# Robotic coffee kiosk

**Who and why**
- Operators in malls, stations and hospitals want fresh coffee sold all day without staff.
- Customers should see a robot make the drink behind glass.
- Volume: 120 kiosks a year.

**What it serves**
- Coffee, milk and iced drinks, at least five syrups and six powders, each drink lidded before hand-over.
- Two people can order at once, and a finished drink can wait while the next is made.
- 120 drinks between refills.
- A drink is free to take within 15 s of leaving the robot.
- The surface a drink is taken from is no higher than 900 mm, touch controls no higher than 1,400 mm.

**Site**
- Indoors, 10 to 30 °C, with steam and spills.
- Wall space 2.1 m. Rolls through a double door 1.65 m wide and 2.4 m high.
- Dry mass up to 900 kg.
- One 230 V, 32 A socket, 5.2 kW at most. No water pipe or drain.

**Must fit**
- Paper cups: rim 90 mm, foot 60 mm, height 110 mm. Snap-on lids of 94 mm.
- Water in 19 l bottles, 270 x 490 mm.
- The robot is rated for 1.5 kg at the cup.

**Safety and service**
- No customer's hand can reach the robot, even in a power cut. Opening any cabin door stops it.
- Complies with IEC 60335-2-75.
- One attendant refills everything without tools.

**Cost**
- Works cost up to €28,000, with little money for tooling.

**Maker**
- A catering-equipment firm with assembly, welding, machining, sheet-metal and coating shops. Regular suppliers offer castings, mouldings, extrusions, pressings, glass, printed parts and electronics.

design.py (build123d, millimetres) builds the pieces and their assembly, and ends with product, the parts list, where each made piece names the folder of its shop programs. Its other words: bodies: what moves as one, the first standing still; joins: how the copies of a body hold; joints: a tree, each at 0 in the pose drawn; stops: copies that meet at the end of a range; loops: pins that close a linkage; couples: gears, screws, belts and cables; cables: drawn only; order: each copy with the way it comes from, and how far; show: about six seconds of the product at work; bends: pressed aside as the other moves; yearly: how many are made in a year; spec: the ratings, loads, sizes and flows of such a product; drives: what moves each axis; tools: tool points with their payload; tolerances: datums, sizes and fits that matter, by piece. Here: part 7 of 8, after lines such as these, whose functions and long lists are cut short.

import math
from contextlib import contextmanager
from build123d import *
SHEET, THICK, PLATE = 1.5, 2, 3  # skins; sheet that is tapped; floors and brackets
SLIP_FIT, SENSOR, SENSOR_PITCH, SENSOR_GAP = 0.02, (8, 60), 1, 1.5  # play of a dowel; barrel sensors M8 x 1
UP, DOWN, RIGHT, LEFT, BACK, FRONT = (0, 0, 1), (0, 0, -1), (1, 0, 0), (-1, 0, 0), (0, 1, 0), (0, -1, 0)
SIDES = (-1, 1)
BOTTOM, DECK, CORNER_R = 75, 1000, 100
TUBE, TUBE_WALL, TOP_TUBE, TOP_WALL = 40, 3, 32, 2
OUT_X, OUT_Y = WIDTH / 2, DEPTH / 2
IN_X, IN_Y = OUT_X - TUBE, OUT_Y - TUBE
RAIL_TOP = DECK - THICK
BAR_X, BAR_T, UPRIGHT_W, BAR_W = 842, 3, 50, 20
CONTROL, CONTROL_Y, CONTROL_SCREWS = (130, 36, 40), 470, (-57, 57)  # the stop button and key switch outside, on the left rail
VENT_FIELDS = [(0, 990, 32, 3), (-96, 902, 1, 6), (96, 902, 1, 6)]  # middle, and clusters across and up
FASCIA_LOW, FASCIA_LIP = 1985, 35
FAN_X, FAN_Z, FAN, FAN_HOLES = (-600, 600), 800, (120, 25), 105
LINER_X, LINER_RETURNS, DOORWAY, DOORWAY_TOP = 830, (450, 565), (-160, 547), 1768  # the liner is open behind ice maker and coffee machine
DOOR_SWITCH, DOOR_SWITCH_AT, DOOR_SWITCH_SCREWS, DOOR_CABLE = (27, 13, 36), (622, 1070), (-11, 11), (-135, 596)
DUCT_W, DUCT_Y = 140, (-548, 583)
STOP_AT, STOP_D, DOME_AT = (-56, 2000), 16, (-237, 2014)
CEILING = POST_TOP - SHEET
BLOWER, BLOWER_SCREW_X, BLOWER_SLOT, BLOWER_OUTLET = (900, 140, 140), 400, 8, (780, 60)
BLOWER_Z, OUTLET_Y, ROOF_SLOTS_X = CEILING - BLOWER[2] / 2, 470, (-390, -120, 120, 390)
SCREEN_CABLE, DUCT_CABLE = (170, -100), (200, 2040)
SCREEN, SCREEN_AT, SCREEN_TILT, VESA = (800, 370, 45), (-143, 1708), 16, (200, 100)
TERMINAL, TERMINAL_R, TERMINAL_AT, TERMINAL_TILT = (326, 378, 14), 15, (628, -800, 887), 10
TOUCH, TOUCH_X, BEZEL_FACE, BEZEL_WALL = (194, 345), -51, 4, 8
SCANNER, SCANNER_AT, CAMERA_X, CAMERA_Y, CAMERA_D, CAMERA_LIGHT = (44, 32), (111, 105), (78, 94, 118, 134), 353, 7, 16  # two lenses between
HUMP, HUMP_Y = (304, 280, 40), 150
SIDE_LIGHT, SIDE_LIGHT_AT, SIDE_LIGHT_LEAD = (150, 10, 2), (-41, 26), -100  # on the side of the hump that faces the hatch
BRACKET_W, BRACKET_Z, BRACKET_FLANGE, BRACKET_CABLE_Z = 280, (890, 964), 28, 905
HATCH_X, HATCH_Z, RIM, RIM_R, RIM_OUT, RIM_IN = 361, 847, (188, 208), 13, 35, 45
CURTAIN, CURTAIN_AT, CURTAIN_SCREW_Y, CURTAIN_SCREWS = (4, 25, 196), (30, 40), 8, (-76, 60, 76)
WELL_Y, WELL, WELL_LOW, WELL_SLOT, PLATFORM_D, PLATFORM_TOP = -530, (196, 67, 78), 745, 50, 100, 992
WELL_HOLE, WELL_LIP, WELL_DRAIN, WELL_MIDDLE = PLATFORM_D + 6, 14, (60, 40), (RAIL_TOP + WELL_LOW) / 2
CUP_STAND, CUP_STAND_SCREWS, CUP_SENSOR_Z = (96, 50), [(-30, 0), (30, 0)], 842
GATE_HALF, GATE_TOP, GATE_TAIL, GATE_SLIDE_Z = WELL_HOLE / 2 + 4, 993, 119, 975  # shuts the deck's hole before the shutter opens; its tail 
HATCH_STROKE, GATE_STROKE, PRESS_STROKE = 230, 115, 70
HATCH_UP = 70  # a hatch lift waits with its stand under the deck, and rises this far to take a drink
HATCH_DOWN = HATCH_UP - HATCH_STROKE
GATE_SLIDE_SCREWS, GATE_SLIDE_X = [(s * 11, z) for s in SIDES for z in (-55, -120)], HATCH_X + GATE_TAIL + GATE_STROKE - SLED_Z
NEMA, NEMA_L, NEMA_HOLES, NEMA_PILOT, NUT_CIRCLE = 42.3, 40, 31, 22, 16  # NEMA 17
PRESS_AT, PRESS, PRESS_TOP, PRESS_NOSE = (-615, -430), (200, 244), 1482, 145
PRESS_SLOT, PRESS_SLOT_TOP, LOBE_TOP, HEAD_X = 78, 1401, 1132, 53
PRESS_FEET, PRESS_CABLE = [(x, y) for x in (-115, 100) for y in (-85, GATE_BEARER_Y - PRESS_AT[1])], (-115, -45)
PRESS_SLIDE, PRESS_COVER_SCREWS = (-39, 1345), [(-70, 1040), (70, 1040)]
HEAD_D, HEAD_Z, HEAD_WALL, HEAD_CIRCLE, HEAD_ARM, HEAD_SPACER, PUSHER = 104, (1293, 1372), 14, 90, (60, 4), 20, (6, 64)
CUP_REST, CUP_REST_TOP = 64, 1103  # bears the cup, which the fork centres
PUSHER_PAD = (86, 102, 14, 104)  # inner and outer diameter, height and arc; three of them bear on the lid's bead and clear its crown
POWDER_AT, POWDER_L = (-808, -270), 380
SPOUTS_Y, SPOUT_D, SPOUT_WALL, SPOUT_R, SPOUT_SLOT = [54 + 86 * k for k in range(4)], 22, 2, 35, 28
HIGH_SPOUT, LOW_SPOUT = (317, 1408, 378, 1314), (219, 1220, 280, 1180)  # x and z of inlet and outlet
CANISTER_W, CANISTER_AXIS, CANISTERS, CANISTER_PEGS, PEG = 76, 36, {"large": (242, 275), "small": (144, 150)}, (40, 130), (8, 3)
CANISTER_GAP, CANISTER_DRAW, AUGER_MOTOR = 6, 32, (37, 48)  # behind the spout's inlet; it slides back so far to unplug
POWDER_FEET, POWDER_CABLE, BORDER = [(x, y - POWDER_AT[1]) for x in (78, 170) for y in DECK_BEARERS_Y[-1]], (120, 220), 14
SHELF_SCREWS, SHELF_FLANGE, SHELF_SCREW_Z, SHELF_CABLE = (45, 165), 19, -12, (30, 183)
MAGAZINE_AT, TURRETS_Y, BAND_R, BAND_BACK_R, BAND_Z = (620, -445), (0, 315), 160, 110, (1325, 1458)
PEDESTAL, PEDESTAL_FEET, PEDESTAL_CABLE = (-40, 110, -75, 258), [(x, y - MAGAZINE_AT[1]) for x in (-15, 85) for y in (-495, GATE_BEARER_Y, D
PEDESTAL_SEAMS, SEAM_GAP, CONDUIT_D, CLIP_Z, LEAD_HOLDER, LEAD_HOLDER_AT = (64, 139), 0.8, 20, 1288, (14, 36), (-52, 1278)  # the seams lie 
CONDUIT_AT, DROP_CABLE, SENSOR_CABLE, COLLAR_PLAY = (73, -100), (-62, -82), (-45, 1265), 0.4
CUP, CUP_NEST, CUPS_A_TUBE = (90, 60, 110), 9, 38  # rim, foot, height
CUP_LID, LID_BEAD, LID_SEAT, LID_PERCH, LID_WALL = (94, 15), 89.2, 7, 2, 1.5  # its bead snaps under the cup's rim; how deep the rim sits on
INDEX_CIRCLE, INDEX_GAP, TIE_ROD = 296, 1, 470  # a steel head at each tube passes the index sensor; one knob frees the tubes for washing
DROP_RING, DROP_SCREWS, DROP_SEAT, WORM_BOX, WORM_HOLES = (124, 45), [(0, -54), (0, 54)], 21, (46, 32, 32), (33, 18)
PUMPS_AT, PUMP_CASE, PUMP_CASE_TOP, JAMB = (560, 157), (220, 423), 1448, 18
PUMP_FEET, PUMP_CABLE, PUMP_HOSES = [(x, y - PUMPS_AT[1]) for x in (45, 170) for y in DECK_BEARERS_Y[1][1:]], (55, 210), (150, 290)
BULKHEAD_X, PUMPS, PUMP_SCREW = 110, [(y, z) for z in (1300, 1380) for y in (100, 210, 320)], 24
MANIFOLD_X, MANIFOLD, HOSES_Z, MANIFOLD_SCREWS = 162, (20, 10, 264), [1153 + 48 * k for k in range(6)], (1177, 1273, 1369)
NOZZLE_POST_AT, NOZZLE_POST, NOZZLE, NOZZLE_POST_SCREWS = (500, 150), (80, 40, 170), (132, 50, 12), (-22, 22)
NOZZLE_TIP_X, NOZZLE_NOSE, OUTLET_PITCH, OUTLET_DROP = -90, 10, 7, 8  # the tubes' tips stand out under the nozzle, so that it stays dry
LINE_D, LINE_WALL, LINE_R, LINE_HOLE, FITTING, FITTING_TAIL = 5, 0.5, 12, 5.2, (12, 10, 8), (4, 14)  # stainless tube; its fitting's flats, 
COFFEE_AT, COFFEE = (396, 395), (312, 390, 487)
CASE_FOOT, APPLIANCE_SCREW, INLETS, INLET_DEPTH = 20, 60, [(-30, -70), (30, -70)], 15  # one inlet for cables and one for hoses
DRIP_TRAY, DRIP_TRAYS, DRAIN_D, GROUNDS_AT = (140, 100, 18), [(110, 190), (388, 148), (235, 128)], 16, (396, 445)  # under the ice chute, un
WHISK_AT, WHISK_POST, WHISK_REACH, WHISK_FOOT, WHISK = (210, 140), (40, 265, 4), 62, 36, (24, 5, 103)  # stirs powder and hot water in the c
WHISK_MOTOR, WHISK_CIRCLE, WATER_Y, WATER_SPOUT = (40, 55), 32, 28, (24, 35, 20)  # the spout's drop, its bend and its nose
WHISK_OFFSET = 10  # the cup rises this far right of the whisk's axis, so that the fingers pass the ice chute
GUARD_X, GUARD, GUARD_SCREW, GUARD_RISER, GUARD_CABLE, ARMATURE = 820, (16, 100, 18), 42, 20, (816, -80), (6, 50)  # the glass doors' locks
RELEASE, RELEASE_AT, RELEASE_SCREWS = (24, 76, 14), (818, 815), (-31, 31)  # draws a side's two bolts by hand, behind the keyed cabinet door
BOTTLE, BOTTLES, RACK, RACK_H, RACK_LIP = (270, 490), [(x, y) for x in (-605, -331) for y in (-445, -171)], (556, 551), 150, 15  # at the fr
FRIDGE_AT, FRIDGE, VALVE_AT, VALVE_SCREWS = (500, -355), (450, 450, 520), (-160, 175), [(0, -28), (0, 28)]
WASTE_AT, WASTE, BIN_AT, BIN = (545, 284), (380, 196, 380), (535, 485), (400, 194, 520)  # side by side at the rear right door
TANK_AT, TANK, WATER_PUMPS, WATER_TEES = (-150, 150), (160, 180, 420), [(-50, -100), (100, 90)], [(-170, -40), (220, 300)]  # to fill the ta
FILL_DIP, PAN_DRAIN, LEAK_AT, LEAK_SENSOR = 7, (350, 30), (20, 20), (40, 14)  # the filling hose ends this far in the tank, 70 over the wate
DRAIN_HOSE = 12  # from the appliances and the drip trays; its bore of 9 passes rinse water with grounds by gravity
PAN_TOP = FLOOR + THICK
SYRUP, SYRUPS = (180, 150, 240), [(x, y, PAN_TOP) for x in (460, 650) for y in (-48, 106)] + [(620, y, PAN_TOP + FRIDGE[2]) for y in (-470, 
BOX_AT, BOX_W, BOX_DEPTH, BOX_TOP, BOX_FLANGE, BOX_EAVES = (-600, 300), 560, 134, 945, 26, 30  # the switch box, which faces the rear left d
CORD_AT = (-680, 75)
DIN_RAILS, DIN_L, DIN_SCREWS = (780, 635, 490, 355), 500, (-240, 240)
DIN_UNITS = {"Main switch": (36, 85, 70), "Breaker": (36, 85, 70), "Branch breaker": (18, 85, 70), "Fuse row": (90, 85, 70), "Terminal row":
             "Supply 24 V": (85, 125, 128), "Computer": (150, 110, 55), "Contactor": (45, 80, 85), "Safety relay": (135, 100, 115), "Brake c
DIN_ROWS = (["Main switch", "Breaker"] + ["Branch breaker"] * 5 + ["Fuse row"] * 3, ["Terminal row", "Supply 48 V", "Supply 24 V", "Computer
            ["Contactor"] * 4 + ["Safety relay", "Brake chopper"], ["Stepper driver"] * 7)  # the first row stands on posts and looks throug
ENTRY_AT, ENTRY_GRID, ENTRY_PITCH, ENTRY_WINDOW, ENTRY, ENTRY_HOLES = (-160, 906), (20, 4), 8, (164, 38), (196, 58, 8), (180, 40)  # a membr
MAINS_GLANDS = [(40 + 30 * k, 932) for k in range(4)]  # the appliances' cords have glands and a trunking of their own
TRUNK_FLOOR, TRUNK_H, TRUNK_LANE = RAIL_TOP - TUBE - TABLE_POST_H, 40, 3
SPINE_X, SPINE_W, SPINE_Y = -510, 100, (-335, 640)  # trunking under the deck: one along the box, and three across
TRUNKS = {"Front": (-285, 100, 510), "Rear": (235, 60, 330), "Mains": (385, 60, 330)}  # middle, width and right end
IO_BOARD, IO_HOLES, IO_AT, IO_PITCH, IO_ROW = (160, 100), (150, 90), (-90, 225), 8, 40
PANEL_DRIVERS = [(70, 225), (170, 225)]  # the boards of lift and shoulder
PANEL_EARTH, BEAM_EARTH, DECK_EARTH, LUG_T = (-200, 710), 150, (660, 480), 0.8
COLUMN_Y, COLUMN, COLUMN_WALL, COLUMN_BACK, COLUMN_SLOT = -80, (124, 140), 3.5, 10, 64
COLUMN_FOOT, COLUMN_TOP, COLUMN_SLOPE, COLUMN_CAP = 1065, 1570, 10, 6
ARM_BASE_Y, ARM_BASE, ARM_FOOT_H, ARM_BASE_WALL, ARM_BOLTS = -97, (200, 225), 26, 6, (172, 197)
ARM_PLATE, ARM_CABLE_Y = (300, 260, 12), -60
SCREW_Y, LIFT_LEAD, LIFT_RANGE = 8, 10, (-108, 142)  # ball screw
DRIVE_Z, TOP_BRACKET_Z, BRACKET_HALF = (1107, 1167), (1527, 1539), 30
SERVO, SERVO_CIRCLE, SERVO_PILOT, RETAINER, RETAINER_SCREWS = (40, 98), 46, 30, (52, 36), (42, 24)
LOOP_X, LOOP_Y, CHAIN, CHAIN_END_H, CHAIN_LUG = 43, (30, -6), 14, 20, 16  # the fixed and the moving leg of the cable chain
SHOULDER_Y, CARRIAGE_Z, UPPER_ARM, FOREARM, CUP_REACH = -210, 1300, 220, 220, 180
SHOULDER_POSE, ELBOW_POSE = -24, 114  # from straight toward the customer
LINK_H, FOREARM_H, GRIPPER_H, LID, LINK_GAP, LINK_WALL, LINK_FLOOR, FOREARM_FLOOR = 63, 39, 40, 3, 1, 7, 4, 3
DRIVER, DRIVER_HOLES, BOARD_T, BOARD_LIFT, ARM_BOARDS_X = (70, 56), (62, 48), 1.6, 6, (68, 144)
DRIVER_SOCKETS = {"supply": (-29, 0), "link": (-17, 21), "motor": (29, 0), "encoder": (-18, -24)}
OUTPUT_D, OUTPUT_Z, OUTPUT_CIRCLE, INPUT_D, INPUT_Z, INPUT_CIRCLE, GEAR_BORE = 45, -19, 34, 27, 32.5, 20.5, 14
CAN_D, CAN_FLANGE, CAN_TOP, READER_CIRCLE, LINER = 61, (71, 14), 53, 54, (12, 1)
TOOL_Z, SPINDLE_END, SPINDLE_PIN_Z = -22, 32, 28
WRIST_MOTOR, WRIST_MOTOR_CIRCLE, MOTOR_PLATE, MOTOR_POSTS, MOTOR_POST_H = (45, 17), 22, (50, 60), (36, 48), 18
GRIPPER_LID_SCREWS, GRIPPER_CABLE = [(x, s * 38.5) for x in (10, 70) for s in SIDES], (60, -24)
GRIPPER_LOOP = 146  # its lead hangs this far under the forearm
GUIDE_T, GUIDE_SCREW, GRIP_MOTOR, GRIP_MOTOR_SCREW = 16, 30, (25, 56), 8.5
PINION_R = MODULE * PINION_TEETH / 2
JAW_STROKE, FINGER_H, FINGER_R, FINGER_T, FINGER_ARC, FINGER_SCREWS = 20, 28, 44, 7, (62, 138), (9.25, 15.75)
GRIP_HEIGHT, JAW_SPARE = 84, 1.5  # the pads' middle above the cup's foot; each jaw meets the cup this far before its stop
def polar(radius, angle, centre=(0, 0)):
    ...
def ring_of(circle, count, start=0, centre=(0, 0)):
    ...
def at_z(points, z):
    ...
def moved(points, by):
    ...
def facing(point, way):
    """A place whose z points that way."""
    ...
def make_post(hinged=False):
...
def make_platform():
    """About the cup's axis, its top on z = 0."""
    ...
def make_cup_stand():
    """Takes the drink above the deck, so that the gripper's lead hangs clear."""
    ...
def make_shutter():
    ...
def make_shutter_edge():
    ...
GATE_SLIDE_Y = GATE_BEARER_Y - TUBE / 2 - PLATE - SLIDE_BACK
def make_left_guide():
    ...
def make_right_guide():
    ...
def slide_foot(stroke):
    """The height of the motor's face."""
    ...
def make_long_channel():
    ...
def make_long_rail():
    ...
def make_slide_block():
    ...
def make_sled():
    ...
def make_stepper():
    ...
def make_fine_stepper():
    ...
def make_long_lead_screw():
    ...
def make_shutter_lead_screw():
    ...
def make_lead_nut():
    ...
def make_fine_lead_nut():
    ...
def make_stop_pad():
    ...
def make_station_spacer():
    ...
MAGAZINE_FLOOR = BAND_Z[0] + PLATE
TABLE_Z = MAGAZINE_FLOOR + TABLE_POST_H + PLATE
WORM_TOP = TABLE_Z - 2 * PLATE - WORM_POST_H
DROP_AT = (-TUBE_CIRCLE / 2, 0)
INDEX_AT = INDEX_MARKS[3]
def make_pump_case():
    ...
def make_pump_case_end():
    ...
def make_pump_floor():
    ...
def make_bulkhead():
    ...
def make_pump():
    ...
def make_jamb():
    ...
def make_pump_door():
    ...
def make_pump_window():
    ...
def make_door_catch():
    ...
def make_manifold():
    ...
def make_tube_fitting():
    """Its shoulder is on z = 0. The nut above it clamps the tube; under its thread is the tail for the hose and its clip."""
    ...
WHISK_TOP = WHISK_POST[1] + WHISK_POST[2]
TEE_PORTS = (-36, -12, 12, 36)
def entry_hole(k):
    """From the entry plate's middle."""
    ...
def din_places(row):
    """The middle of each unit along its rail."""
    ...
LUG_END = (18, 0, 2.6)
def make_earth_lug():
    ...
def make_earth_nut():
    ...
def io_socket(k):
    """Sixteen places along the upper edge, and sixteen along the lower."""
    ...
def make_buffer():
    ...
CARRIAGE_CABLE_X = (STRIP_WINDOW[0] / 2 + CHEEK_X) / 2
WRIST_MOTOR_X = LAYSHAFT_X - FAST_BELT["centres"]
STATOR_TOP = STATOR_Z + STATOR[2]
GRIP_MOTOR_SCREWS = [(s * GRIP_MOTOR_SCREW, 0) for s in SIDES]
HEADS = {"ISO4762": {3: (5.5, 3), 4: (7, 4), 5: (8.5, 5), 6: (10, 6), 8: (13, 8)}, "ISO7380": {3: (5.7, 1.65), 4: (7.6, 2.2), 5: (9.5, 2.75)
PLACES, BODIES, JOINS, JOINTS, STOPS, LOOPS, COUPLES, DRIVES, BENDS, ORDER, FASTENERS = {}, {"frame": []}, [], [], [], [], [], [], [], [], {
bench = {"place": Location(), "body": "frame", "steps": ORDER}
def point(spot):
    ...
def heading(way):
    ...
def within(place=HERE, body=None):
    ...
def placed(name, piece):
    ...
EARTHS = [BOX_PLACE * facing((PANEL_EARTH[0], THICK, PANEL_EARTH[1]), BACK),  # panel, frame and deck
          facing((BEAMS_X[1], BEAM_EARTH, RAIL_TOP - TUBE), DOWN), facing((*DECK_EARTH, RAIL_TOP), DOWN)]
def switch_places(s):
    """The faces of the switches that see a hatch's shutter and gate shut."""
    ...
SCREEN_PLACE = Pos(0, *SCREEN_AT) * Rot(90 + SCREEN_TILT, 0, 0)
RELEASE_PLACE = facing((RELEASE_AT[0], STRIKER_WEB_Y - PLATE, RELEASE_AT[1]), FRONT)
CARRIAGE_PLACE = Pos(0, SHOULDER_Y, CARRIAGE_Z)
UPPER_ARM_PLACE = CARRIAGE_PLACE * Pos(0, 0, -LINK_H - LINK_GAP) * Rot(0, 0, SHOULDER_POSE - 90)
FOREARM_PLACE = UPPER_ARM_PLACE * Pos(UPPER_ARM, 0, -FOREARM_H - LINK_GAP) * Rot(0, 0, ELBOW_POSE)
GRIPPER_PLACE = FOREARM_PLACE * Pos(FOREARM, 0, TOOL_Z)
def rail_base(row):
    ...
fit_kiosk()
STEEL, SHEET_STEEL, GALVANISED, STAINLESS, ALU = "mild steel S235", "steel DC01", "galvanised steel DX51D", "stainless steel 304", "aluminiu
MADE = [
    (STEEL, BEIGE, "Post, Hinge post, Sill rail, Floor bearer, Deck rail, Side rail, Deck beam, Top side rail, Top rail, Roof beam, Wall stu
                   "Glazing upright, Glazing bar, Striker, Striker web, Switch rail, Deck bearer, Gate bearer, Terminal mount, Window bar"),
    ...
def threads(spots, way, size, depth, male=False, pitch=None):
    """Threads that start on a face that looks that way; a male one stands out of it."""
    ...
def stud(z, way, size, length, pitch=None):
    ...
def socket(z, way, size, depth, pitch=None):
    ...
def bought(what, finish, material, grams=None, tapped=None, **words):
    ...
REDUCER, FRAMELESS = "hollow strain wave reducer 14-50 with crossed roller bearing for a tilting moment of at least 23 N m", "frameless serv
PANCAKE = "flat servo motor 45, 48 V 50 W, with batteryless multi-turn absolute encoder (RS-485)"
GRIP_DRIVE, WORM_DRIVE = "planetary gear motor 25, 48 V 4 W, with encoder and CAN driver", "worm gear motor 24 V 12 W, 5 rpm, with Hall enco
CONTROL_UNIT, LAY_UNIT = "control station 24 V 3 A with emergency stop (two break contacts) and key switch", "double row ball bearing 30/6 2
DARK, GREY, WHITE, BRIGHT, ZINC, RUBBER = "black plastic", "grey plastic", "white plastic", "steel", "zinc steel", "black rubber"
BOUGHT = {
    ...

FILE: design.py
    "Reducer output": bought(REDUCER, BRIGHT, "alloy steel 42CrMo4", 142, threads(at_z(ring_of(OUTPUT_CIRCLE, 8), OUTPUT_Z), DOWN, 3, 4.5)),
    "Reducer input": bought(REDUCER, BRIGHT, "alloy steel 42CrMo4", 74, threads(at_z(ring_of(INPUT_CIRCLE, 6), INPUT_Z), UP, 3, 4.5)),
    "Stator": bought(FRAMELESS, "copper", "electrical steel M270-35A", 85), "Rotor": bought(FRAMELESS, BRIGHT, STEEL, 32.5),
    "Encoder ring": bought("absolute magnetic encoder ring 33 x 26", DARK, STEEL, 8),
    "Encoder reader": bought("off-axis absolute encoder board 61, 5 V, RS-485, with batteryless multi-turn counter, for a gap of 0.3 to 1.3", "green plastic", "FR4", 10),
    "Cable liner": bought("precision tube 12 x 1, ends rounded", "stainless steel", STAINLESS),
    "Wrist motor": bought(PANCAKE, "blackened steel", STEEL, 110, threads(at_z(ring_of(WRIST_MOTOR_CIRCLE, 3), 0), UP, 3, 5)), "Wrist motor shaft": bought(PANCAKE, BRIGHT, "steel C45"),
    "Wrist pulley": bought("timing pulley 3GT, 60 teeth, bore 20", "aluminium", ALU, None, threads([(-15, 0, SPINDLE_PIN_Z)], LEFT, 4, 5)),
    "Motor pulley": bought("timing pulley 2GT, 16 teeth, bore 4 with flat", "aluminium", ALU), "Belt": bought("timing belt 2GT 232 x 6", RUBBER, "rubber CR"),
    "Large lay pulley": bought("timing pulley 2GT, 80 teeth, bore 6 with flat", "aluminium", ALU), "Small lay pulley": bought("timing pulley 3GT, 18 teeth, bore 6 with flat", "aluminium", ALU),
    "Wrist belt": bought("timing belt 3GT 252 x 9", RUBBER, "rubber CR"), "Layshaft": bought("ground shaft 6 k5 with flat, cut to length", BRIGHT, "hardened shaft steel"),
    "Lay bearing outer": bought(LAY_UNIT, BRIGHT, "bearing steel 100Cr6", 8), "Lay bearing inner": bought(LAY_UNIT, BRIGHT, "bearing steel 100Cr6"),
    "Tool socket": bought("panel socket M12, 4 pins, 4 A", "chrome", "brass C360", 18, stud(0, UP, 12, FOREARM_FLOOR, 1) + stud(-7, DOWN, 12, 7, 1)),
    "Tool plug": bought("cable plug M12, 4 pins, 4 A", DARK, "PA6", 20, socket(-7, UP, 12, 7, 1)),
    "Grip motor": bought(GRIP_DRIVE, BRIGHT, STEEL, 110, threads(at_z(GRIP_MOTOR_SCREWS, 0), UP, 3, 5)), "Grip motor shaft": bought(GRIP_DRIVE, BRIGHT, "steel C45"),
    "Finger pad": bought("self-adhesive rubber wedge strip 24 x 2.3 to 5.2", RUBBER, "rubber EPDM"),
}
PIECES = {name: {"folder": name.lower().replace(" ", "_"), "material": material, "finish": finish} for material, finish, names in MADE for name in names.split(", ")}
PIECES.update(BOUGHT, **FASTENERS)


CABLES, ENTRIES, HOSE, EARTH_WIRE = [], [], "white plastic", "#7ab800 plastic"


def cable(d, *run, finish=RUBBER, r=None):
    """Straight between corners, which are rounded; a name in the run is the body that carries the corners after it."""
    body, spots = bench["body"], []
    for item in run:
        if isinstance(item, str):
            body = item
        else:
            spots.append((body, Vector(point(item))))
    legs = [b[1] - a[1] for a, b in zip(spots, spots[1:])]
    ways = [leg.normalized() for leg in legs]
    through = [(*spots[0], ways[0])]
    for k, (body, spot) in enumerate(spots[1:-1]):
        room = min(legs[k].length / (2 if k else 1), legs[k + 1].length / (2 if k < len(legs) - 2 else 1))
        back = min((r or 4 * d) * math.tan(math.radians(ways[k].get_angle(ways[k + 1])) / 2), room)
        through += [(body, spot - ways[k] * back, ways[k]), (body, spot + ways[k + 1] * back, ways[k + 1])]
    through.append((*spots[-1], ways[-1]))
    kept = [now for k, now in enumerate(through) if not k or (now[1] - through[k - 1][1]).length > 0.5]
    CABLES.append({"d": d, "finish": finish, "through": [[body, [round(v, 2) for v in spot], [round(v, 4) for v in way]] for body, spot, way in kept]})


def on(place, *spots):
    return [tuple((place * Pos(*spot)).position) for spot in spots]

def terminal(name, k, side=1, copy=0):
    """The k-th terminal on the upper or lower side of a unit in the switch box, and the place between the rows where its lead turns."""
    row = next(n for n, names in enumerate(DIN_ROWS) if name in names)
    (w, h, _), index = DIN_UNITS[name], DIN_ROWS[row].index(name) + copy
    count = max(int(w // 12), 2)
    x, lane = din_places(row)[index] + (k % count + 0.5) * w / count - w / 2, max(DIN_UNITS[unit][1] for unit in DIN_ROWS[row]) / 2 + 15
    return [(x, rail_base(row) + 30, DIN_RAILS[row] + side * z) for z in (h / 2, lane)]


def panel_socket(board, spot):
    return [(board[0] - spot[0], THICK + BOARD_LIFT + BOARD_T + y, board[1] + spot[1]) for y in (2, 36)]


def io_terminal(k):
    return panel_socket(IO_AT, io_socket(k))


def driver_terminal(board, name):
    return panel_socket(PANEL_DRIVERS[board], DRIVER_SOCKETS[name])


def gutter(x):
    """Leads rise and fall beside the rails' ends."""
    return math.copysign(DIN_L / 2 + 8 + 4 * (len(CABLES) % 4), x)


def patch(d, start, end, **words):
    """A lead between two terminals in the switch box."""
    (x0, y0, z0), (x1, y1, z1) = start[-1], end[-1]
    side = [(gutter(x0 + x1), y0, z0), (gutter(x0 + x1), y1, z1)] if abs(z1 - z0) > 25 else []
    cable(d, *on(BOX_PLACE, *start, *side, *end[::-1]), **words)


def to_the_back(start, x, z):
    """From a terminal to a hole in the back of the box."""
    u, v, lane = start[-1]
    return on(BOX_PLACE, *start, (gutter(u), v, lane), (gutter(u), v, z), (x, v, z))


def loom(start, x, y):
    """From a terminal through the entry plate and along the trunking, and over its wall to below a place."""
    k = len(ENTRIES)
    ENTRIES.extend(moved([entry_hole(k)], ENTRY_AT))
    run, place = to_the_back(start, *ENTRIES[k]), entry_hole(k)[0] / ENTRY_PITCH
    lane, low, high = SPINE_X + TRUNK_LANE * place, ENTRIES[k][1], TRUNK_FLOOR + TRUNK_H + 4 + 4 * (k % 3)
    run.append((lane, *run[-1][1:]))
    if x < SPINE_X + SPINE_W:
        turn = BOX_AT[1] + BOX_W / 2 + 16 if y > BOX_AT[1] else min(y, 0) if y > TRUNKS["Front"][0] else TRUNKS["Front"][0]
        way = math.copysign(1, turn - run[-1][1])
        run += [(lane, turn - 45 * way, low), (lane, turn - 15 * way, high)] + [(lane, turn, high), (x, turn, high)] * (abs(x - lane) > 20)
    else:
        middle, w, end = TRUNKS["Front" if y < 0 else "Rear"]
        turn, out = middle + place * (w - 40) / ENTRY_GRID[0], min(x, end)
        run += [(lane, turn, low), (out - 60, turn, low), (out - 25, turn, high), (x, turn, high)]
    if math.dist(run[-1][:2], (x, y)) < 15:
        run.pop()
    return run + [(x, y, high)]


def cord(k, x, y):
    """From a branch breaker through its gland and along the mains trunking to below a place."""
    run, (middle, _, end) = to_the_back(terminal("Branch breaker", 0, -1, k), *MAINS_GLANDS[k]), TRUNKS["Mains"]
    (_, v, high), start, out = run[-1], SPINE_X + SPINE_W / 2, min(x, end + 40)
    lane, low = middle + 9 * (k // 2 - 0.5), TRUNK_FLOOR + 5 + 9 * (k % 2)
    dip = [(start + 30, lane, high), (start + 100, lane, low), (out - 120, lane, low), (out - 50, lane, high)] * (x > 0)
    return run + [(SPINE_X - SPINE_W / 2, v, high), (start - 20, lane, high), *dip, (x, lane, high), (x, y, high)]


def bundle(centre, k, count, r=6):
    return polar(r, 360 * k / count, centre)


def fuse(rail, way=None):
    """The feed of a rail's fuses, or the outlet of one."""
    copy = ("standing", "switched", "servo").index(rail)
    return terminal("Fuse row", 3, 1, copy) if way is None else terminal("Fuse row", way, -1, copy)


def wire_panel():
    u, v = CORD_AT[1] - BOX_AT[1], BOX_AT[0] - CORD_AT[0]
    end, lane = terminal("Terminal row", 3, -1)
    cable(14, (-1860, -359, 7), (-1455, 18, 7), (-1100, 300, 7), (-850, 250, 7), (*CORD_AT, 7),
          *on(BOX_PLACE, (u, v, 200), (-DIN_L / 2 - 8, v, 300), (-DIN_L / 2 - 8, v, lane[2]), lane, end))
    contactor = lambda copy, pole, side: terminal("Contactor", pole, side, copy)
    branch = lambda copy, side: terminal("Branch breaker", 0, side, copy)
    stepper = lambda copy, k: terminal("Stepper driver", k, -1, copy)
    mains = [(terminal("Terminal row", 3), terminal("Main switch", 0, -1)), (terminal("Main switch", 0), terminal("Breaker", 0)),
             (terminal("Breaker", 0, -1), contactor(0, 0, 1)), (contactor(0, 0, -1), contactor(1, 0, -1))]
    mains += [(contactor(1, 0, 1) if k < 3 else terminal("Breaker", 1, -1), branch(k, 1)) for k in range(5)]
    mains += [(branch(4, -1), terminal(name, 0)) for name in ("Supply 48 V", "Supply 24 V")]
    power = [(terminal("Supply 24 V", 5), fuse("standing")), (fuse("standing", 0), terminal("Safety relay", 10)), (fuse("standing", 1), terminal("Computer", 2, -1))]
    for pole, (name, rail) in enumerate((("Supply 48 V", "servo"), ("Supply 24 V", "switched"))):
        power += [(terminal(name, 5, -1), contactor(2, pole, 1)), (contactor(2, pole, -1), contactor(3, pole, -1)), (contactor(3, pole, 1), fuse(rail))]
    power += [(fuse("servo", k), driver_terminal(k, "supply")) for k in range(2)] + [(fuse("servo", 2), terminal("Brake chopper", 0)), (fuse("switched", 3), io_terminal(31))]
    power += [(stepper(k - 1, 0) if k % 3 else fuse("switched", k // 3), stepper(k, 0)) for k in range(7)]
    signals = [(terminal("Safety relay", k, -1), contactor(k, 2, -1)) for k in range(4)]  # coils and mirror contacts
    signals += [(terminal("Safety relay", 4 + k // 3, -1), terminal("Stepper driver", 0, 1, k)) for k in range(6)]  # safe torque off, a hatch at a time
    signals += [(terminal("Safety relay", 9), terminal("Computer", 4, -1)), (terminal("Computer", 6, -1), io_terminal(30)), (terminal("Computer", 9, -1), driver_terminal(0, "link")),
                (driver_terminal(0, "supply"), driver_terminal(1, "supply")), (terminal("Computer", 0, -1), stepper(6, 1))]
    signals += [(stepper(k + 1, 1), stepper(k, 1)) for k in range(6)]
    for d, links in ((5, mains), (4, power), (2.5, signals)):
        for start, end in links:
            patch(d, start, end)
    start, (x, z) = terminal("Terminal row", 6), PANEL_EARTH
    cable(4, *on(BOX_PLACE, start[0], (start[0][0], THICK + 12, z), (x + LUG_END[0] + 15, THICK + LUG_END[2], z)), *on(EARTHS[0], LUG_END), finish=EARTH_WIRE)
    for k, place in enumerate(EARTHS[1:]):
        end, lead = on(place, LUG_END, (LUG_END[0] + 25, *LUG_END[1:]))
        cable(4, *loom(terminal("Terminal row", k), *lead[:2]), lead, end, finish=EARTH_WIRE)


def wire_hatches():
    for k, s in enumerate(SIDES):
        z = RAIL_TOP + slide_foot(HATCH_STROKE) - NEMA_L + 4
        for n, (x, y) in enumerate((LIFTS[k], SHUTTER_SLIDES[k])):
            cable(5, *loom(terminal("Stepper driver", 1, 1, 3 * k + n), x, -360), (x, -360, z), (x, y + NEMA / 2 + 6, z))
        x, y = s * (GATE_SLIDE_X + slide_foot(GATE_STROKE) - NEMA_L + 4), GATE_SLIDE_Y + NEMA / 2 + 3.5
        cable(5, *loom(terminal("Stepper driver", 1, 1, 3 * k + 2), x, y), (x, y, GATE_SLIDE_Z - 8))
        for j in SIDES:  # light curtain
            wall, y, z = s * HATCH_X + j * (RIM[0] / 2 - PLATE), CURTAIN_AT[0] - OUT_Y, HATCH_Z + CURTAIN_AT[1]
            x = s * (479 if j == s else 155)
            cable(3, *loom(terminal("Safety relay", 2 + k), x, -360), (x, -400, z), (x, y, z), (wall, y, z))
        shutter, gate = switch_places(s)
        cup = facing((s * (HATCH_X + 10 - WELL[0] / 2), WELL_Y, CUP_SENSOR_Z), (-s, 0, 0))
        for start, place, aside in ((terminal("Safety relay", 4 + k), shutter, []), (terminal("Safety relay", 6 + k), gate, [(40, 0, SENSOR[1] + 20)]), (io_terminal(20 + k), cup, [])):
            end = on(place, *aside, (0, 0, SENSOR[1] + 20), (0, 0, SENSOR[1]))
            cable(3, *loom(start, *end[0][:2]), *end)


def wire_base():
    for k, (s, x) in enumerate(zip(SIDES, FAN_X)):
        edge, y = x - s * FAN[0] / 2, OUT_Y - SHEET - FAN[1] / 2
        cable(3, *loom(fuse("standing", 2 + k), edge - 100 * s, y), (edge - 100 * s, y, FAN_Z), (edge, y, FAN_Z))
        speaker = VENT_FIELDS[k + 1][0]
        run = loom(terminal("Computer", k), speaker, -500)
        cable(3, *run[:-1], (speaker, SHEET + 22 - OUT_Y, run[-1][2]))
        place = Pos(s * TERMINAL_AT[0], *TERMINAL_AT[1:]) * Rot(90 - TERMINAL_TILT, 0, 0)
        x, y, low = s * TERMINAL_AT[0], HUMP_Y + HUMP_CABLE[1], -TERMINAL[2] - SHEET - HUMP[2]
        cable(5, *loom(terminal("Computer", k + 2), x, -360), (x, -560, BRACKET_CABLE_Z), (x, -680, BRACKET_CABLE_Z), *on(place, (0, y, low - 20), (0, y, low + 20), (0, HUMP_Y - 25, low + 20)))
        with within(place):
            cable(2, (-40, 200, low + 25), (-40, 200, -BEZEL_FACE - 7))
            y, z = HUMP_Y + SIDE_LIGHT_LEAD, low + SIDE_LIGHT_AT[1]
            cable(2, (-40, HUMP_Y - 25, low + 20), (-40, y, z), (-s * HUMP[0] / 2, y, z))
            cable(2, (15, 140, -34), (60, 140, -34), (60, SCANNER_AT[1], -34), (SCANNER_AT[0] - 26, SCANNER_AT[1], -34))
            cable(2, (15, 230, -34), (100, 230, -34), (100, 270, -9), (100, CAMERA_Y - 9, -9))
    x, y = FRIDGE_AT[0] - FRIDGE[0] / 2, FRIDGE_AT[1] + 100
    cable(8, *cord(3, x - 135, 305), (x - 135, 305, 240), (x - 135, y, 240), (x, y, 240))
    for start, (x, y) in zip((io_terminal(24), fuse("switched", 4)), WATER_PUMPS):
        cable(4, *loom(start, x, y - 115), (x, y - 115, PAN_TOP + 46), (x, y - 80, PAN_TOP + 46))
    for k, s in enumerate(SIDES):
        x, y, z = s * GUARD_CABLE[0], s * GUARD_CABLE[1], DECK + GUARD_RISER + GUARD[2] / 2
        cable(3, *loom(terminal("Safety relay", k), x, y), (x, y, z), (x, -s * GUARD[1] / 2, z))
        with within(Rot(0, 0, 90 - 90 * s)):  # Bowden cables from the release knob; the upper lock's rises behind the glazing upright
            (x, y), gap, end, top, edge = GUARD_CABLE, BAR_X - 5, -GUARD[1] / 2, FASCIA_LOW - GUARD[2] / 2, UPRIGHT_W / 2 - IN_Y
            for j, run in zip(SIDES, ([(x + 8, y + 14, z), (x + 8, end, z)], [(gap, y - 45, DECK + 12), (gap, edge, DECK + 12), (gap, edge, top), (gap, end, top)])):
                knob = on(RELEASE_PLACE, *[(6 * j, RELEASE[1] / 2 + out, RELEASE[2] - 5) for out in (-14, 30)])
                cable(3, *knob, (x + 4, y - 4 * j, RAIL_TOP - 50), (x + 4, y - 4 * j, z), *run, r=40)
    x, z = 22 - IN_X, RAIL_TOP - TUBE / 2
    cable(4, *loom(terminal("Safety relay", 6, -1), x, -CONTROL_Y), (x, -CONTROL_Y, z), (-OUT_X, -CONTROL_Y, z))
    for k, (spot, tank) in enumerate(((TANK_AT, TANK), (WASTE_AT, WASTE))):  # float switches
        x, y = spot[0] + 55, spot[1] - 55
        cable(3, *loom(io_terminal(26 + k), x, y), (x, y, PAN_TOP + tank[2]))
    for k, (x, y) in enumerate((COFFEE_INLETS[0], HEATER_AT, ICE_INLETS[0])):
        cable(8, *cord(k, x + 5, y), (x + 5, y, DECK + INLET_DEPTH))
        cable(3, *loom(terminal("Computer", 8 + k), x, y + 7), (x, y + 7, DECK + INLET_DEPTH))
    cable(3, *loom(terminal("Safety relay", 9, -1), *LEAK_AT), (*LEAK_AT, PAN_TOP + LEAK_SENSOR[1]))
    y, z = DOOR_SWITCH_AT
    cable(3, *loom(terminal("Safety relay", 10, -1), *DOOR_CABLE), (*DOOR_CABLE, DECK + 20), (DOORWAY[0] + 15, DOOR_CABLE[1], z), (DOORWAY[0] + 15, y - DOOR_SWITCH[1] / 2, z))
    top = DECK + WHISK_TOP + WHISK_MOTOR[1]
    cable(4, *loom(fuse("switched", 5), *DECK_LEADS[1]), (*DECK_LEADS[1], top + 20), (*WHISK_AT, top + 20), (*WHISK_AT, top))


def plumb_base():
    hose = lambda d, *run: cable(d, *run, finish=HOSE)
    inlet, port, neck, side, top = DECK + INLET_DEPTH, PAN_TOP + 46, PAN_TOP + TANK[2] + 90, PAN_TOP + 14, PAN_TOP + 34
    (filler, feeder), (suction, delivery) = moved(WATER_PUMPS, (0, 60)), WATER_TEES
    # Water: the first pump draws on all four bottles and fills the tank; the second holds 3 bar on the three appliances.
    # The filling hose ends in the air above the bottles' level and the tank's neck lies higher still, so that nothing siphons.
    for k, (bottle, y) in enumerate(zip(BOTTLES, TEE_PORTS[::-1])):
        level, tee = 640 + 9 * (k % 2), (suction[0], suction[1] + y)
        hose(8, (*bottle, PAN_TOP + 20), (*bottle, level), (*tee, level), (*tee, top))
    x, y = filler
    hose(8, (suction[0] + 22, y, side), (suction[0] + 40, y, side), (x - 63, y, port), (x - 45, y, port))
    hose(8, (x + 45, y, port), (x + 90, y, port), (x + 90, y, neck), (TANK_AT[0], TANK_AT[1] - 10, neck), (TANK_AT[0], TANK_AT[1] - 10, PAN_TOP + TANK[2] - FILL_DIP))
    x, y = feeder
    hose(8, (TANK_AT[0] + 10, y, PAN_TOP + 15), (TANK_AT[0] + 10, y, neck), (x - 100, y, neck), (x - 100, y, port), (x - 45, y, port))
    hose(8, (x + 45, y, port), (delivery[0] + 70, y, port), (delivery[0] + 70, delivery[1], side), (delivery[0] + 22, delivery[1], side))
    hose_inlets = [ICE_INLETS[1], COFFEE_INLETS[1]]
    for k, (x, y) in enumerate(moved([HEATER_AT], (-5, 0)) + moved(hose_inlets, (0, -6))):
        tee, level = (delivery[0], delivery[1] + TEE_PORTS[k]), 700 + 12 * k
        hose(8, (*tee, top), (*tee, level), (x, y, level), (x, y, inlet))
    (x, y), (u, v), tip, high = HEATER_AT, DECK_LEADS[0], (WHISK_AT[0], WHISK_AT[1] + WATER_Y), DECK + WHISK_POST[1] + MANIFOLD[1] + FITTING_TAIL[1]
    hose(5, (x, y - 7, inlet), (x, y - 7, 750), (u, y, 750), (u, y, 945), (u, v, 945), (u, v, high + 25), (*tip, high + 25), (*tip, high))  # hot water to the whisk
    # Milk: the coffee machine draws it through the valve to its frother, and after each drink flushes the hose from the valve on into the drip tray
    (u, v), (x, y), z = moved([VALVE_AT], FRIDGE_AT)[0], COFFEE_INLETS[1], PAN_TOP + FRIDGE[2]
    hose(5, (u, v, PAN_TOP + 160), (u, v, z))
    for s, end in zip(SIDES, ((x - 7, y - 2), (x + 7, y - 2))):
        hose(5, (u + 28 * s, v, z + 14), (u + 55 * s, v, z + 14), (u + 55 * s, v, 840 + 8 * s), (*end, 840 + 8 * s), (*end, inlet))
    x, y = COFFEE_INLETS[0]
    cable(3, (u, v, z + 60), (u, v, 865), (x - 6, y, 865), (x - 6, y, inlet))
    # Waste: both appliances, the three drip trays and both wells drain into the tank
    drains = [(DRAIN_HOSE, [(x, y, inlet), (x, y, 690)]) for x, y in moved(hose_inlets, (0, 4.3))]
    drains += [(DRAIN_HOSE, [(x, y, DECK - 25), (x, y, 670)]) for x, y in DRIP_TRAYS]
    wells = moved([(s * HATCH_X, WELL_Y) for s in SIDES], WELL_DRAIN)
    drains += [(8, [(x, y, WELL_FLOOR - 22), (x, y, 675), (x, -100, 660)]) for x, y in wells]
    for k, (d, run) in enumerate(drains):
        spot, mouth = polar(14, 120 + 360 * k / len(drains), WASTE_AT), PAN_TOP + WASTE[2]
        hose(d, *run, (*spot, mouth + 90), (*spot, mouth - 10))


def plumb_relief():
    """The boiler's relief valve lets off through a hose that falls all the way, and ends open over the water in the waste tank."""
    (x, y), mouth = moved([HEATER_AT], (-4, 6.8))[0], PAN_TOP + WASTE[2]
    cable(5, (x, y, DECK + INLET_DEPTH), (x, y, 690), (*WATER_TEES[1], 650), (*WASTE_AT, mouth + 130), (*WASTE_AT, mouth - 10), finish=HOSE)


def wire_stations():
    x, y = moved([PRESS_CABLE], PRESS_AT)[0]
    plug = (PRESS_AT[0] + PRESS_SLIDE[0] - NEMA / 2 - 3, PRESS_AT[1])
    cable(5, *loom(terminal("Stepper driver", 1, 1, 6), x, y), (x, y, 1080), (plug[0], y, 1080), (*plug, 1120), (*plug, PRESS_SLIDE[1] + slide_foot(PRESS_STROKE) - NEMA_L))
    for k in range(8):
        (x, y), (u, v) = bundle(moved([POWDER_CABLE], POWDER_AT)[0], k, 8), bundle(moved([SHELF_CABLE], POWDER_AT)[0], k, 8)
        (front, z, _, _), (length, _) = ((LOW_SPOUT, CANISTERS["small"]), (HIGH_SPOUT, CANISTERS["large"]))[k // 4]
        motor = (POWDER_AT[0] + front - CANISTER_GAP - length - AUGER_MOTOR[1], POWDER_AT[1] + SPOUTS_Y[k % 4])
        cable(3, *loom(io_terminal(k), x, y), (x, y, 1080), (u, v, 1120), (u, v, z - 22), (motor[0] - 10, motor[1], z - 22), (motor[0] - 10, motor[1], z), (*motor, z))
    low, high, middle = WORM_TOP - WORM_BOX[2] / 2, MAGAZINE_FLOOR + 44, TURRETS_Y[1]
    ring_x, ring_y = polar(DROP_RING[0] / 2 + 10, 60, DROP_AT)
    ends = [[(60, 100, low), (60, -100, low), (0, -100, low), (0, -71, low)], [(0, 215, low), (0, middle - 71, low)], [(60, 200, high), (60, middle + ring_y, high), (ring_x + 13, middle + ring_y, high)]]
    encoders = [[(u, v, z + 5) for u, v, z in end] for end in ends[:2]]
    tail, floor = TABLE_Z - TOOL_Z - HEADS["ISO7380"][3][1] - INDEX_GAP - SENSOR[1], MAGAZINE_FLOOR + 12
    sensors = [[(INDEX_AT[0], INDEX_AT[1] + y, z) for z in (floor, tail)] for y in TURRETS_Y] + [[(-62, middle - 100, low + 8), (-75, middle - 59, low + 8)]]
    for k, (socket, end) in enumerate(zip((8, 9, 10, 18, 19, 22, 23, 29), ends + encoders + sensors)):
        x, y = bundle(moved([PEDESTAL_CABLE], MAGAZINE_AT)[0], k, 8)
        cable(3, *loom(io_terminal(socket), x, y), (x, y, end[0][2]), *on(Pos(*MAGAZINE_AT, 0), *end))
    x, y = moved([CONDUIT_AT], MAGAZINE_AT)[0]
    cable(CONDUIT_D, (*HOSE_AT, RAIL_TOP - 10), (*HOSE_AT, 1040), (x, y, 1230), (x, y, MAGAZINE_FLOOR + 4), r=400)  # conduit
    cable(3, *loom(io_terminal(11), *HOSE_AT), (*HOSE_AT, 1040), (x, y, 1230), (x, y, high + 10), *on(Pos(*MAGAZINE_AT, 0), (40, ring_y, high + 10), (ring_x + 13, ring_y, high + 10)))
    (x, y), (v, z) = moved([PEDESTAL_CABLE], MAGAZINE_AT)[0], SENSOR_CABLE  # the lead of the drop ring's sensor
    lead = [(0, v, z), (DROP_CABLE[0], v, z), (*DROP_CABLE, z + 20), (*DROP_CABLE, MAGAZINE_FLOOR + 24), (-75, -59, MAGAZINE_FLOOR + 24)]
    cable(4.5, *loom(io_terminal(28), x, y), (x, y, z), *on(Pos(*MAGAZINE_AT, 0), *lead))
    sources = [(x, y, z + 8) for x, y, z in SYRUPS]
    cabinet, head = Pos(*PUMPS_AT, 0), BULKHEAD_X + THICK + 14
    for k, ((v, z), source) in enumerate(zip(PUMPS, sources)):
        x, y = bundle(moved([PUMP_CABLE], PUMPS_AT)[0], k, 6)
        cable(3, *loom(io_terminal(12 + k), x, y), (x, y, 1150), *on(cabinet, (30, v, 1230), (30, v, z), (BULKHEAD_X + THICK - 48, v, z)))
        (x, y), level = bundle(moved([PUMP_HOSES], PUMPS_AT)[0], k, 6), max(770, source[2] + SYRUP[2] + 20) + 8 * k
        cable(5, source, (*source[:2], level), (x, source[1], level), (x, y, level), (x, y, 1100),
              *on(cabinet, (170, v + 9, 1200), (170, v + 9, z - 44), (head, v + 9, z - 44), (head, v + 9, z - 26)), finish=HOSE)
        cable(5, *on(cabinet, (head, v - 9, z - 26), (head, v - 9, z - 44), (195, v - 9, z - 44), (MANIFOLD_X, 45, HOSES_Z[k]), (MANIFOLD_X, FITTING_TAIL[1], HOSES_Z[k])), finish=HOSE)


def wire_ceiling():
    (y, z), inner = DUCT_CABLE, LINER_X - DUCT_W
    hood = [(-inner - 40, y, z), (60 - inner, y, z)]
    right = [(-inner - 40, y, z), (inner + 50, y, z)]
    (x, v), lock = GUARD_CABLE, FASCIA_LOW - GUARD[2] / 2
    ends = [(io_terminal(25), hood + [(-560, 450, BLOWER_Z), (-BLOWER[0] / 2, 450, BLOWER_Z)]),
            (terminal("Computer", 5), hood + [(SCREEN_CABLE[0], y, z), (SCREEN_CABLE[0], y, CEILING + 17), (*SCREEN_CABLE, CEILING + 17), (*SCREEN_CABLE, 2020),
                                              *on(SCREEN_PLACE, (SCREEN_CABLE[0], 260, -90), (SCREEN_CABLE[0], 260, -SCREEN[2]))]),
            (terminal("Safety relay", 8), right + [(inner + 50, *STOP_AT), (LINER_X - 36, *STOP_AT)]),
            (terminal("Safety relay", 7, -1), right + [(x, v, z), (x, v, lock), (x, -GUARD[1] / 2, lock)]),
            (terminal("Safety relay", 8, -1), [(-x, -v, z), (-x, -v, lock), (-x, GUARD[1] / 2, lock)]),
            (terminal("Computer", 7), [(-inner - 50, 300, z + 20), (-inner - 50, *DOME_AT), (-inner - 5, *DOME_AT)])]
    for k, (start, end) in enumerate(ends):
        x, v = bundle(RISER_AT, k, len(ends))
        cable(3 if k > 1 else 4, *loom(start, x, v), (x, v, z), *end)


def arm_socket(board, name, *heights):
    u, v = DRIVER_SOCKETS[name]
    return [(ARM_BOARDS_X[board] + u, v, LINK_FLOOR + BOARD_LIFT + BOARD_T + 2 + h) for h in heights]

def wire_arm():
    hole, motor = ARM_BASE_Y + ARM_CABLE_Y, COLUMN_Y + SCREW_Y - SERVO[0] / 2 - 8
    plug = DRIVE_Z[0] - SERVO[1] + 29
    for name, d, x in (("motor", 4, -6), ("encoder", 3, -1.5)):
        cable(d, *loom(driver_terminal(0, name), x, hole), (x, hole, plug), (x, motor, plug))
    x, top, rim = CARRIAGE_CABLE_X, LINK_H - LID - 2.2, CAN_TOP + BOARD_T / 2
    ends = {"link": [(x, 24, top), (-1.8, -2.1, top), (-1.8, -2.1, -20)],
            "motor": [(x, 24, top), (33, -12, top), (24, -24, top), (0, -21, top), (0, -21, STATOR_TOP + 3)],
            "encoder": [(x, 40, rim), (*polar(CAN_D / 2, 57), rim)]}
    (fixed, moving), crown = [COLUMN_Y + y for y in LOOP_Y], COLUMN_TOP - 25 - LIFT_RANGE[1] / 2
    bend = (fixed - moving) / 2
    cable(CHAIN - 3, (LOOP_X, fixed, COLUMN_FOOT + CHAIN_END_H), (LOOP_X, fixed, crown), (LOOP_X, moving, crown), "lift", (LOOP_X, moving, CARRIAGE_Z + LINK_H - LID + CHAIN_END_H), r=bend)
    for name, d, u, dy, z in (("link", 4, LOOP_X + 2.5, 0, top), ("encoder", 2, LOOP_X - 3.5, 5, rim), ("motor", 3, LOOP_X - 1, -5, rim)):
        run = [*loom(driver_terminal(1, name), 5, hole + dy), (5, hole + dy, DECK + 25), (u, -110, DECK + 25), (u, fixed, DECK + 25), (u, fixed, crown), (u, moving, crown)]
        run += ["lift", (u, moving, CARRIAGE_Z + 30), *on(CARRIAGE_PLACE, (x - 8, 108, 30), (x, 106, z), *ends[name])]
        cable(d, *run, *(["shoulder", *on(UPPER_ARM_PLACE, (0, 0, 24), *arm_socket(0, "supply", 10.4, 0))] if name == "link" else []), r=bend)
    rise = top - arm_socket(0, "motor", 0)[0][2]
    with within(UPPER_ARM_PLACE, "shoulder"):
        cable(4, *arm_socket(0, "link", 0, 22), (ARM_BOARDS_X[1] - 29, 21, 35.6), *arm_socket(1, "supply", 22, 0))
        cable(3, *arm_socket(0, "motor", 0, rise), (ARM_BOARDS_X[1], -18, top), (UPPER_ARM - 30, -21, top), (UPPER_ARM, -21, top), (UPPER_ARM, -21, STATOR_TOP + 3), r=9)
        cable(2, *arm_socket(0, "encoder", 0, rise + rim - top), (*polar(60, 200, (UPPER_ARM, 0)), rim), (*polar(CAN_D / 2, 200, (UPPER_ARM, 0)), rim))
    to_wrist = lambda y: [(0, y, 7), (WRIST_MOTOR_X - WRIST_MOTOR[0] / 2, y, 7)]
    for name, d, (x, y), end in (("motor", 3, (1.5, -2.2), to_wrist(0)), ("encoder", 2, (-2.5, 0), to_wrist(2.6)), ("link", 4, (1.5, 2), [(0, 0, FOREARM_FLOOR)])):
        run = on(UPPER_ARM_PLACE, *arm_socket(1, name, 0, rise), (UPPER_ARM + x, y, top), (UPPER_ARM + x, y, -18))  # through the elbow's hollow shaft
        cable(d, "shoulder", *run, "elbow", *on(FOREARM_PLACE, *end), r=3 * d)
    x, y = GRIPPER_CABLE
    span = Vector(FOREARM + x, y)
    with within(FOREARM_PLACE):  # the gripper's lead hangs in one bow from the plug under the elbow to the bushing in the gripper's lid
        loop = [["elbow", point((0, 0, -42)), heading(DOWN)], ["elbow", point((span.X / 2, span.Y / 2, -GRIPPER_LOOP)), heading(span.normalized())]]
    cable(4, "wrist", *on(GRIPPER_PLACE, (x, y, -GRIPPER_H - 2), (x, y, -GRIPPER_H / 2), (x, -GRIP_MOTOR[0] / 2 + 1, -GRIPPER_H / 2)))
    CABLES[-1]["through"][:0] = loop


# Supply rails
#   230 V 32 A from the cord through main switch and leakage breaker to five branch breakers. Fridge (0.3 A) and both supplies (3 A) stay on;
#     coffee machine (11.7 A), boiler (6.5 A) and ice maker (1.5 A) lie behind contactors 1 and 2 in series. The coffee machine works the rinse valve.
#     The cord's earth ends on the terminal row, from which switch box, frame and deck each have a wire and a screw of their own.
#   48 V 10 A through contactors 3 and 4 in series to the servo fuses: lift board with its brake 6.3 A, shoulder board 8 A, brake chopper 4 A, all on 1 mm2.
#     The shoulder board's own 4 A fuse feeds the trunk (0.5 mm2), which takes 48 V and CAN to the boards of elbow and wrist and to the gripper's driver.
#     Each board reads its motor's multi-turn absolute encoder by RS-485. These count on without power, so the arm needs no homing.
#   24 V 20 A to the standing fuses: safety relay with locks, curtains, leak sensor, door and hatch switches 3.15 A; computer with terminals, menu screen and camera 8 A; each fan 1 A.
#     Through contactors 3 and 4 to the switched fuses: lift, shutter and gate of each hatch 6.3 A, press 3.15 A (seven stepper drivers on RS-485), pressure pump 4 A,
#     whisk with its own driver on RS-485 1.6 A, and the I/O board 12 A on 1.5 mm2. That is on CAN, and has a fuse for each of eight augers, six pumps, two turrets, two drop rings, filling pump and blower, and one for its
#     sensors: an encoder and an index sensor on each turret, a drop sensor in each ring, a cup sensor in each well and two float switches.
# Stop circuit, in two channels through the safety relay
#   Either stop button, an unbolted glass door, the open rear door, water in the floor pan, or a hatch with neither gate nor shutter shut has the drives brake; 0.5 s later all four contactors drop and the lift's brake closes.
#     Their mirror contacts must have closed before the key switch can reset it.
#   A broken light curtain takes the torque off that hatch's lift, gate and shutter at once; only friction in the screws of gate and shutter then holds them, which isn't sure until their motors have brakes.
#   The key switch stops the kiosk in the same way and then draws the glass doors' bolts. Without power they stay bolted, until the knob behind the keyed door below is pulled.
# Leads pass the hollow joints with their contacts crimped on, and these then click into the plugs' housings.
for wire in (wire_panel, wire_hatches, wire_base, plumb_base, wire_stations, wire_ceiling, wire_arm, plumb_relief):
    wire()


def reach(x, y, toward, bend=1):
    """The joint values that bring the cup to a place, with the gripper pointing at that angle."""
    u, v = polar(-CUP_REACH, toward, (x, y - SHOULDER_Y))
    elbow = bend * math.degrees(math.acos((u * u + v * v - UPPER_ARM ** 2 - FOREARM ** 2) / (2 * UPPER_ARM * FOREARM)))
    shoulder = (math.degrees(math.atan2(v, u)) - elbow / 2 + 270) % 360 - 180
    return {"shoulder": round(shoulder - SHOULDER_POSE, 1), "elbow": round(elbow - ELBOW_POSE, 1), "wrist": round((toward - shoulder + 90 - elbow + 180) % 360 - 180, 1)}


OPEN, HOLD = [round(math.degrees(travel / PINION_R), 1) for travel in (JAW_STROKE, JAW_SPARE)]
CUP_DROP, LID_DROP = [(MAGAZINE_AT[0] + DROP_AT[0], MAGAZINE_AT[1] + y) for y in TURRETS_Y]
PRESS_CUP, PRESS_THROAT, PRESS_MOUTH = [(PRESS_AT[0] + HEAD_X + out, PRESS_AT[1]) for out in (0, 20, 60)]
CUP_FOOT = GRIPPER_PLACE.position.Z - GRIPPER_H / 2 - GRIP_HEIGHT
PAD_LOW = HEAD_Z[0] - HEAD_ARM[1] - HEAD_SPACER - PUSHER[0] - PUSHER_PAD[2]
CUP_RIM = CUP_FOOT + CUP[2]
PRESS_ENTRY = PAD_LOW - 3 - CUP_LID[1] + LID_PERCH - CUP_RIM  # the loose lid passes 3 under the pads
POWDER_CUP, UNDER_WHISK = (POWDER_AT[0] + HIGH_SPOUT[2], POWDER_AT[1] + SPOUTS_Y[0]), DECK + WHISK_POST[1] - WHISK[2] - 4 - CUP_RIM
SHOW = [{"move": move, "seconds": seconds} for seconds, move in (
    (0.7, {**reach(*CUP_DROP, 0), "lift": 50, "grip": HOLD, "cup turret": 72, "right lift": HATCH_DOWN}),  # a cup drops into the jaws while the last drink goes down to its hatch
    (0.4, {**reach(400, -330, 10), "right gate": -GATE_STROKE}),
    (0.4, {**reach(60, -550, -80), "right shutter": -HATCH_STROKE}),
    (0.4, {**reach(-300, -330, 130), "lift": HIGH_SPOUT[3] - 10 - CUP_RIM}),
    (0.3, reach(*POWDER_CUP, 115)),  # powder
    (0.2, reach(-300, -330, 130)),
    (0.4, reach(60, -550, -80)),
    (0.3, {**reach(400, -330, 10), "lift": UNDER_WHISK}),
    (0.3, reach(300, 20, 75)),
    (0.2, reach(WHISK_AT[0] + WHISK_OFFSET, WHISK_AT[1], 80)),
    (0.2, {"lift": DECK + WHISK_POST[1] - 12 - CUP_RIM}),
    (0.5, {"whisk": 1080}),  # hot water runs in, and the whisk stirs
    (0.2, {"lift": UNDER_WHISK}),
    (0.2, reach(290, 90, 75)),
    (0.1, {"lift": DECK + NOZZLE_POST[2] - OUTLET_DROP - 5 - CUP_RIM}),
    (0.2, reach(COFFEE_AT[0] - 45, 175, 68)),  # coffee
    (0.3, reach(400, 160, 60)),  # syrup
    (0.3, {**reach(340, 0, 70), "lid turret": 72}),
    (0.3, {**reach(470, -150, 20), "lift": 50}),
    (0.4, {**reach(*LID_DROP, 15), "lift": BAND_Z[0] - 5 - CUP_RIM}),  # the ring still guides the lid as it lands on the rim
    (0.15, {"lift": BAND_Z[0] - 30 - CUP_RIM}),
    (0.3, reach(450, -200, 10)),
    (0.5, reach(60, -550, -80)),
    (0.5, reach(-300, -400, 160)),
    (0.4, reach(-420, PRESS_CUP[1], 190, -1)),
    (0.25, {"lift": PRESS_ENTRY}),
    (0.15, reach(*PRESS_MOUTH, 190, -1)),  # the cup's foot passes the fork's mouth
    (0.1, reach(*PRESS_THROAT, 190, -1)),
    (0.1, reach(*PRESS_CUP, 190, -1)),
    (0.2, {"lift": CUP_REST_TOP - CUP_FOOT}),
    (0.4, {"press": CUP_REST_TOP + CUP[2] - PAD_LOW}),  # snaps the lid's bead over the rim
    (0.3, {"press": 0, "lift": PRESS_ENTRY}),
    (0.1, reach(*PRESS_THROAT, 190, -1)),
    (0.1, reach(*PRESS_MOUTH, 190, -1)),
    (0.15, reach(-420, PRESS_CUP[1], 190, -1)),
    (0.4, {**reach(-HATCH_X, WELL_Y, 220, -1), "left lift": HATCH_UP}),
    (0.3, {"lift": PLATFORM_TOP + CUP_STAND[1] - CUP_FOOT}),  # sets the drink on the left lift
    (0.2, {"grip": OPEN}),
    (0.4, {"left lift": HATCH_DOWN}),
    (0.3, {"lift": 60, "left gate": -GATE_STROKE}),  # shuts the well off from the arm
    (0.4, {"left shutter": -HATCH_STROKE}),
)]


if __name__ == "__main__":
    assembly = Compound(children=[
        *placed("Sill rail", make_sill_rail()),  # Sill rail
        *placed("Floor bearer", make_floor_bearer()),  # Floor bearer
        *placed("Castor plate", make_castor_plate()),  # Castor plate
        *placed("Weld nut", make_weld_nut()),  # Weld nut
        *placed("Hinge post", make_hinge_post()),  # Hinge post
        *placed("Post", make_post()),  # Post
        *placed("Deck rail", make_deck_rail()),  # Deck rail
        *placed("Deck beam", make_deck_beam()),  # Deck beam
        *placed("Arm plate", make_arm_plate()),  # Arm plate
        *placed("Gate bearer", make_gate_bearer()),  # Gate bearer
        *placed("Deck bearer", make_deck_bearer()),  # Deck bearer
        *placed("Terminal mount", make_terminal_mount()),  # Terminal mount
        *placed("Wall stud", make_wall_stud()),  # Wall stud
        *placed("Switch rail", make_switch_rail()),  # Switch rail
        *placed("Striker", make_striker()),  # Striker
        *placed("Striker web", make_striker_web()),  # Striker web
        *placed("Glazing upright", make_glazing_upright()),  # Glazing upright
        *placed("Top side rail", make_top_side_rail()),  # Top side rail
        *placed("Glazing bar", make_glazing_bar()),  # Glazing bar
        *placed("Side rail", make_side_rail()),  # Side rail
        *placed("Top rail", make_top_rail()),  # Top rail
        *placed("Roof beam", make_roof_beam()),  # Roof beam
        *placed("Skirt", make_skirt()),  # Skirt
        *placed("Castor flange", make_castor_flange()),  # Castor flange
        *placed("Castor fork", make_castor_fork()),  # Castor fork
        *placed("Castor wheel", make_castor_wheel()),  # Castor wheel
        *placed("Floor lock", make_floor_lock()),  # Floor lock
        *placed("Floor lock pad", make_floor_lock_pad()),  # Floor lock pad
        *placed("Floor pan", make_floor_pan()),  # Floor pan
        *placed("Deck", make_deck()),  # Deck
        *placed("Well wall", make_well_wall()),  # Well wall
        *placed("Switch bracket", make_switch_bracket()),  # Switch bracket
        *placed("Switch nut", make_switch_nut()),  # Switch nut
        *placed("Hatch switch", make_hatch_switch()),  # Hatch switch
        *placed("Gate wall", make_gate_wall()),  # Gate wall
        *placed("Upper rear panel", make_upper_rear_panel()),  # Upper rear panel
        *placed("Door jamb", make_door_jamb()),  # Door jamb
        *placed("Door lintel", make_door_lintel()),  # Door lintel
        *placed("Door stop", make_door_stop()),  # Door stop
        *placed("Door switch", make_door_switch()),  # Door switch
        *placed("Shim", make_shim()),  # Shim
        *placed("Rear liner", make_rear_liner()),  # Rear liner
        *placed("Deck seal", make_deck_seal()),  # Deck seal
        *placed("Bushing", make_bushing()),  # Bushing
        *placed("Small bushing", make_small_bushing()),  # Small bushing
        *placed("Earth lug", make_earth_lug()),  # Earth lug
        *placed("Earth nut", make_earth_nut()),  # Earth nut
        *placed("Rear door", make_rear_door()),  # Rear door
        *placed("Door wiper", make_door_wiper()),  # Door wiper
        *placed("Switch magnet", make_switch_magnet()),  # Switch magnet
        *placed("Hinge pin half", make_hinge_pin_half()),  # Hinge pin half
        *placed("Hinge eye half", make_hinge_eye_half()),  # Hinge eye half
        *placed("Lock barrel", make_lock_barrel()),  # Lock barrel
        *placed("Lock plug", make_lock_plug()),  # Lock plug
        *placed("Lock barrel nut", make_lock_barrel_nut()),  # Lock barrel nut
        *placed("Lock tongue", make_lock_tongue()),  # Lock tongue
        *placed("Tongue washer", make_tongue_washer()),  # Tongue washer
        *placed("Long channel", make_long_channel()),  # Long channel
        *placed("Long rail", make_long_rail()),  # Long rail
        *placed("Slide block", make_slide_block()),  # Slide block
        *placed("Sled", make_sled()),  # Sled
        *placed("Fine lead nut", make_fine_lead_nut()),  # Fine lead nut
        *placed("Fine stepper", make_fine_stepper()),  # Fine stepper
        *placed("Shutter lead screw", make_shutter_lead_screw()),  # Shutter lead screw
        *placed("Stop pad", make_stop_pad()),  # Stop pad
        *placed("Shutter", make_shutter()),  # Shutter
        *placed("Shutter edge", make_shutter_edge()),  # Shutter edge
        *placed("Lead nut", make_lead_nut()),  # Lead nut
        *placed("Stepper", make_stepper()),  # Stepper
        *placed("Long lead screw", make_long_lead_screw()),  # Long lead screw
        *placed("Platform", make_platform()),  # Platform
        *placed("Cup stand", make_cup_stand()),  # Cup stand
        *placed("Well floor", make_well_floor()),  # Well floor
        *placed("Buffer", make_buffer()),  # Buffer
        *placed("Drain nipple", make_drain_nipple()),  # Drain nipple
        *placed("Left guide", make_left_guide()),  # Left guide
        *placed("Cup sensor", make_cup_sensor()),  # Cup sensor
        *placed("Sensor nut", make_sensor_nut()),  # Sensor nut
        *placed("Right guide", make_right_guide()),  # Right guide
        *placed("Pump floor", make_pump_floor()),  # Pump floor
        *placed("Floor nut", make_floor_nut()),  # Floor nut
        *placed("Station spacer", make_station_spacer()),  # Station spacer
        *placed("Bulkhead", make_bulkhead()),  # Bulkhead
        *placed("Pump case", make_pump_case()),  # Pump case
        *placed("Pump case end", make_pump_case_end()),  # Pump case end
        *placed("Jamb", make_jamb()),  # Jamb
        *placed("Pump", make_pump()),  # Pump
        *placed("Door catch", make_door_catch()),  # Door catch
        *placed("Manifold", make_manifold()),  # Manifold
        *placed("Tube fitting", make_tube_fitting()),  # Tube fitting
        *placed("Pump door", make_pump_door()),  # Pump door
        *placed("Small hinge pin half", make_small_hinge_pin_half()),  # Small hinge pin half
        *placed("Small hinge eye half", make_small_hinge_eye_half()),  # Small hinge eye half
        *placed("Pump window", make_pump_window()),  # Pump window
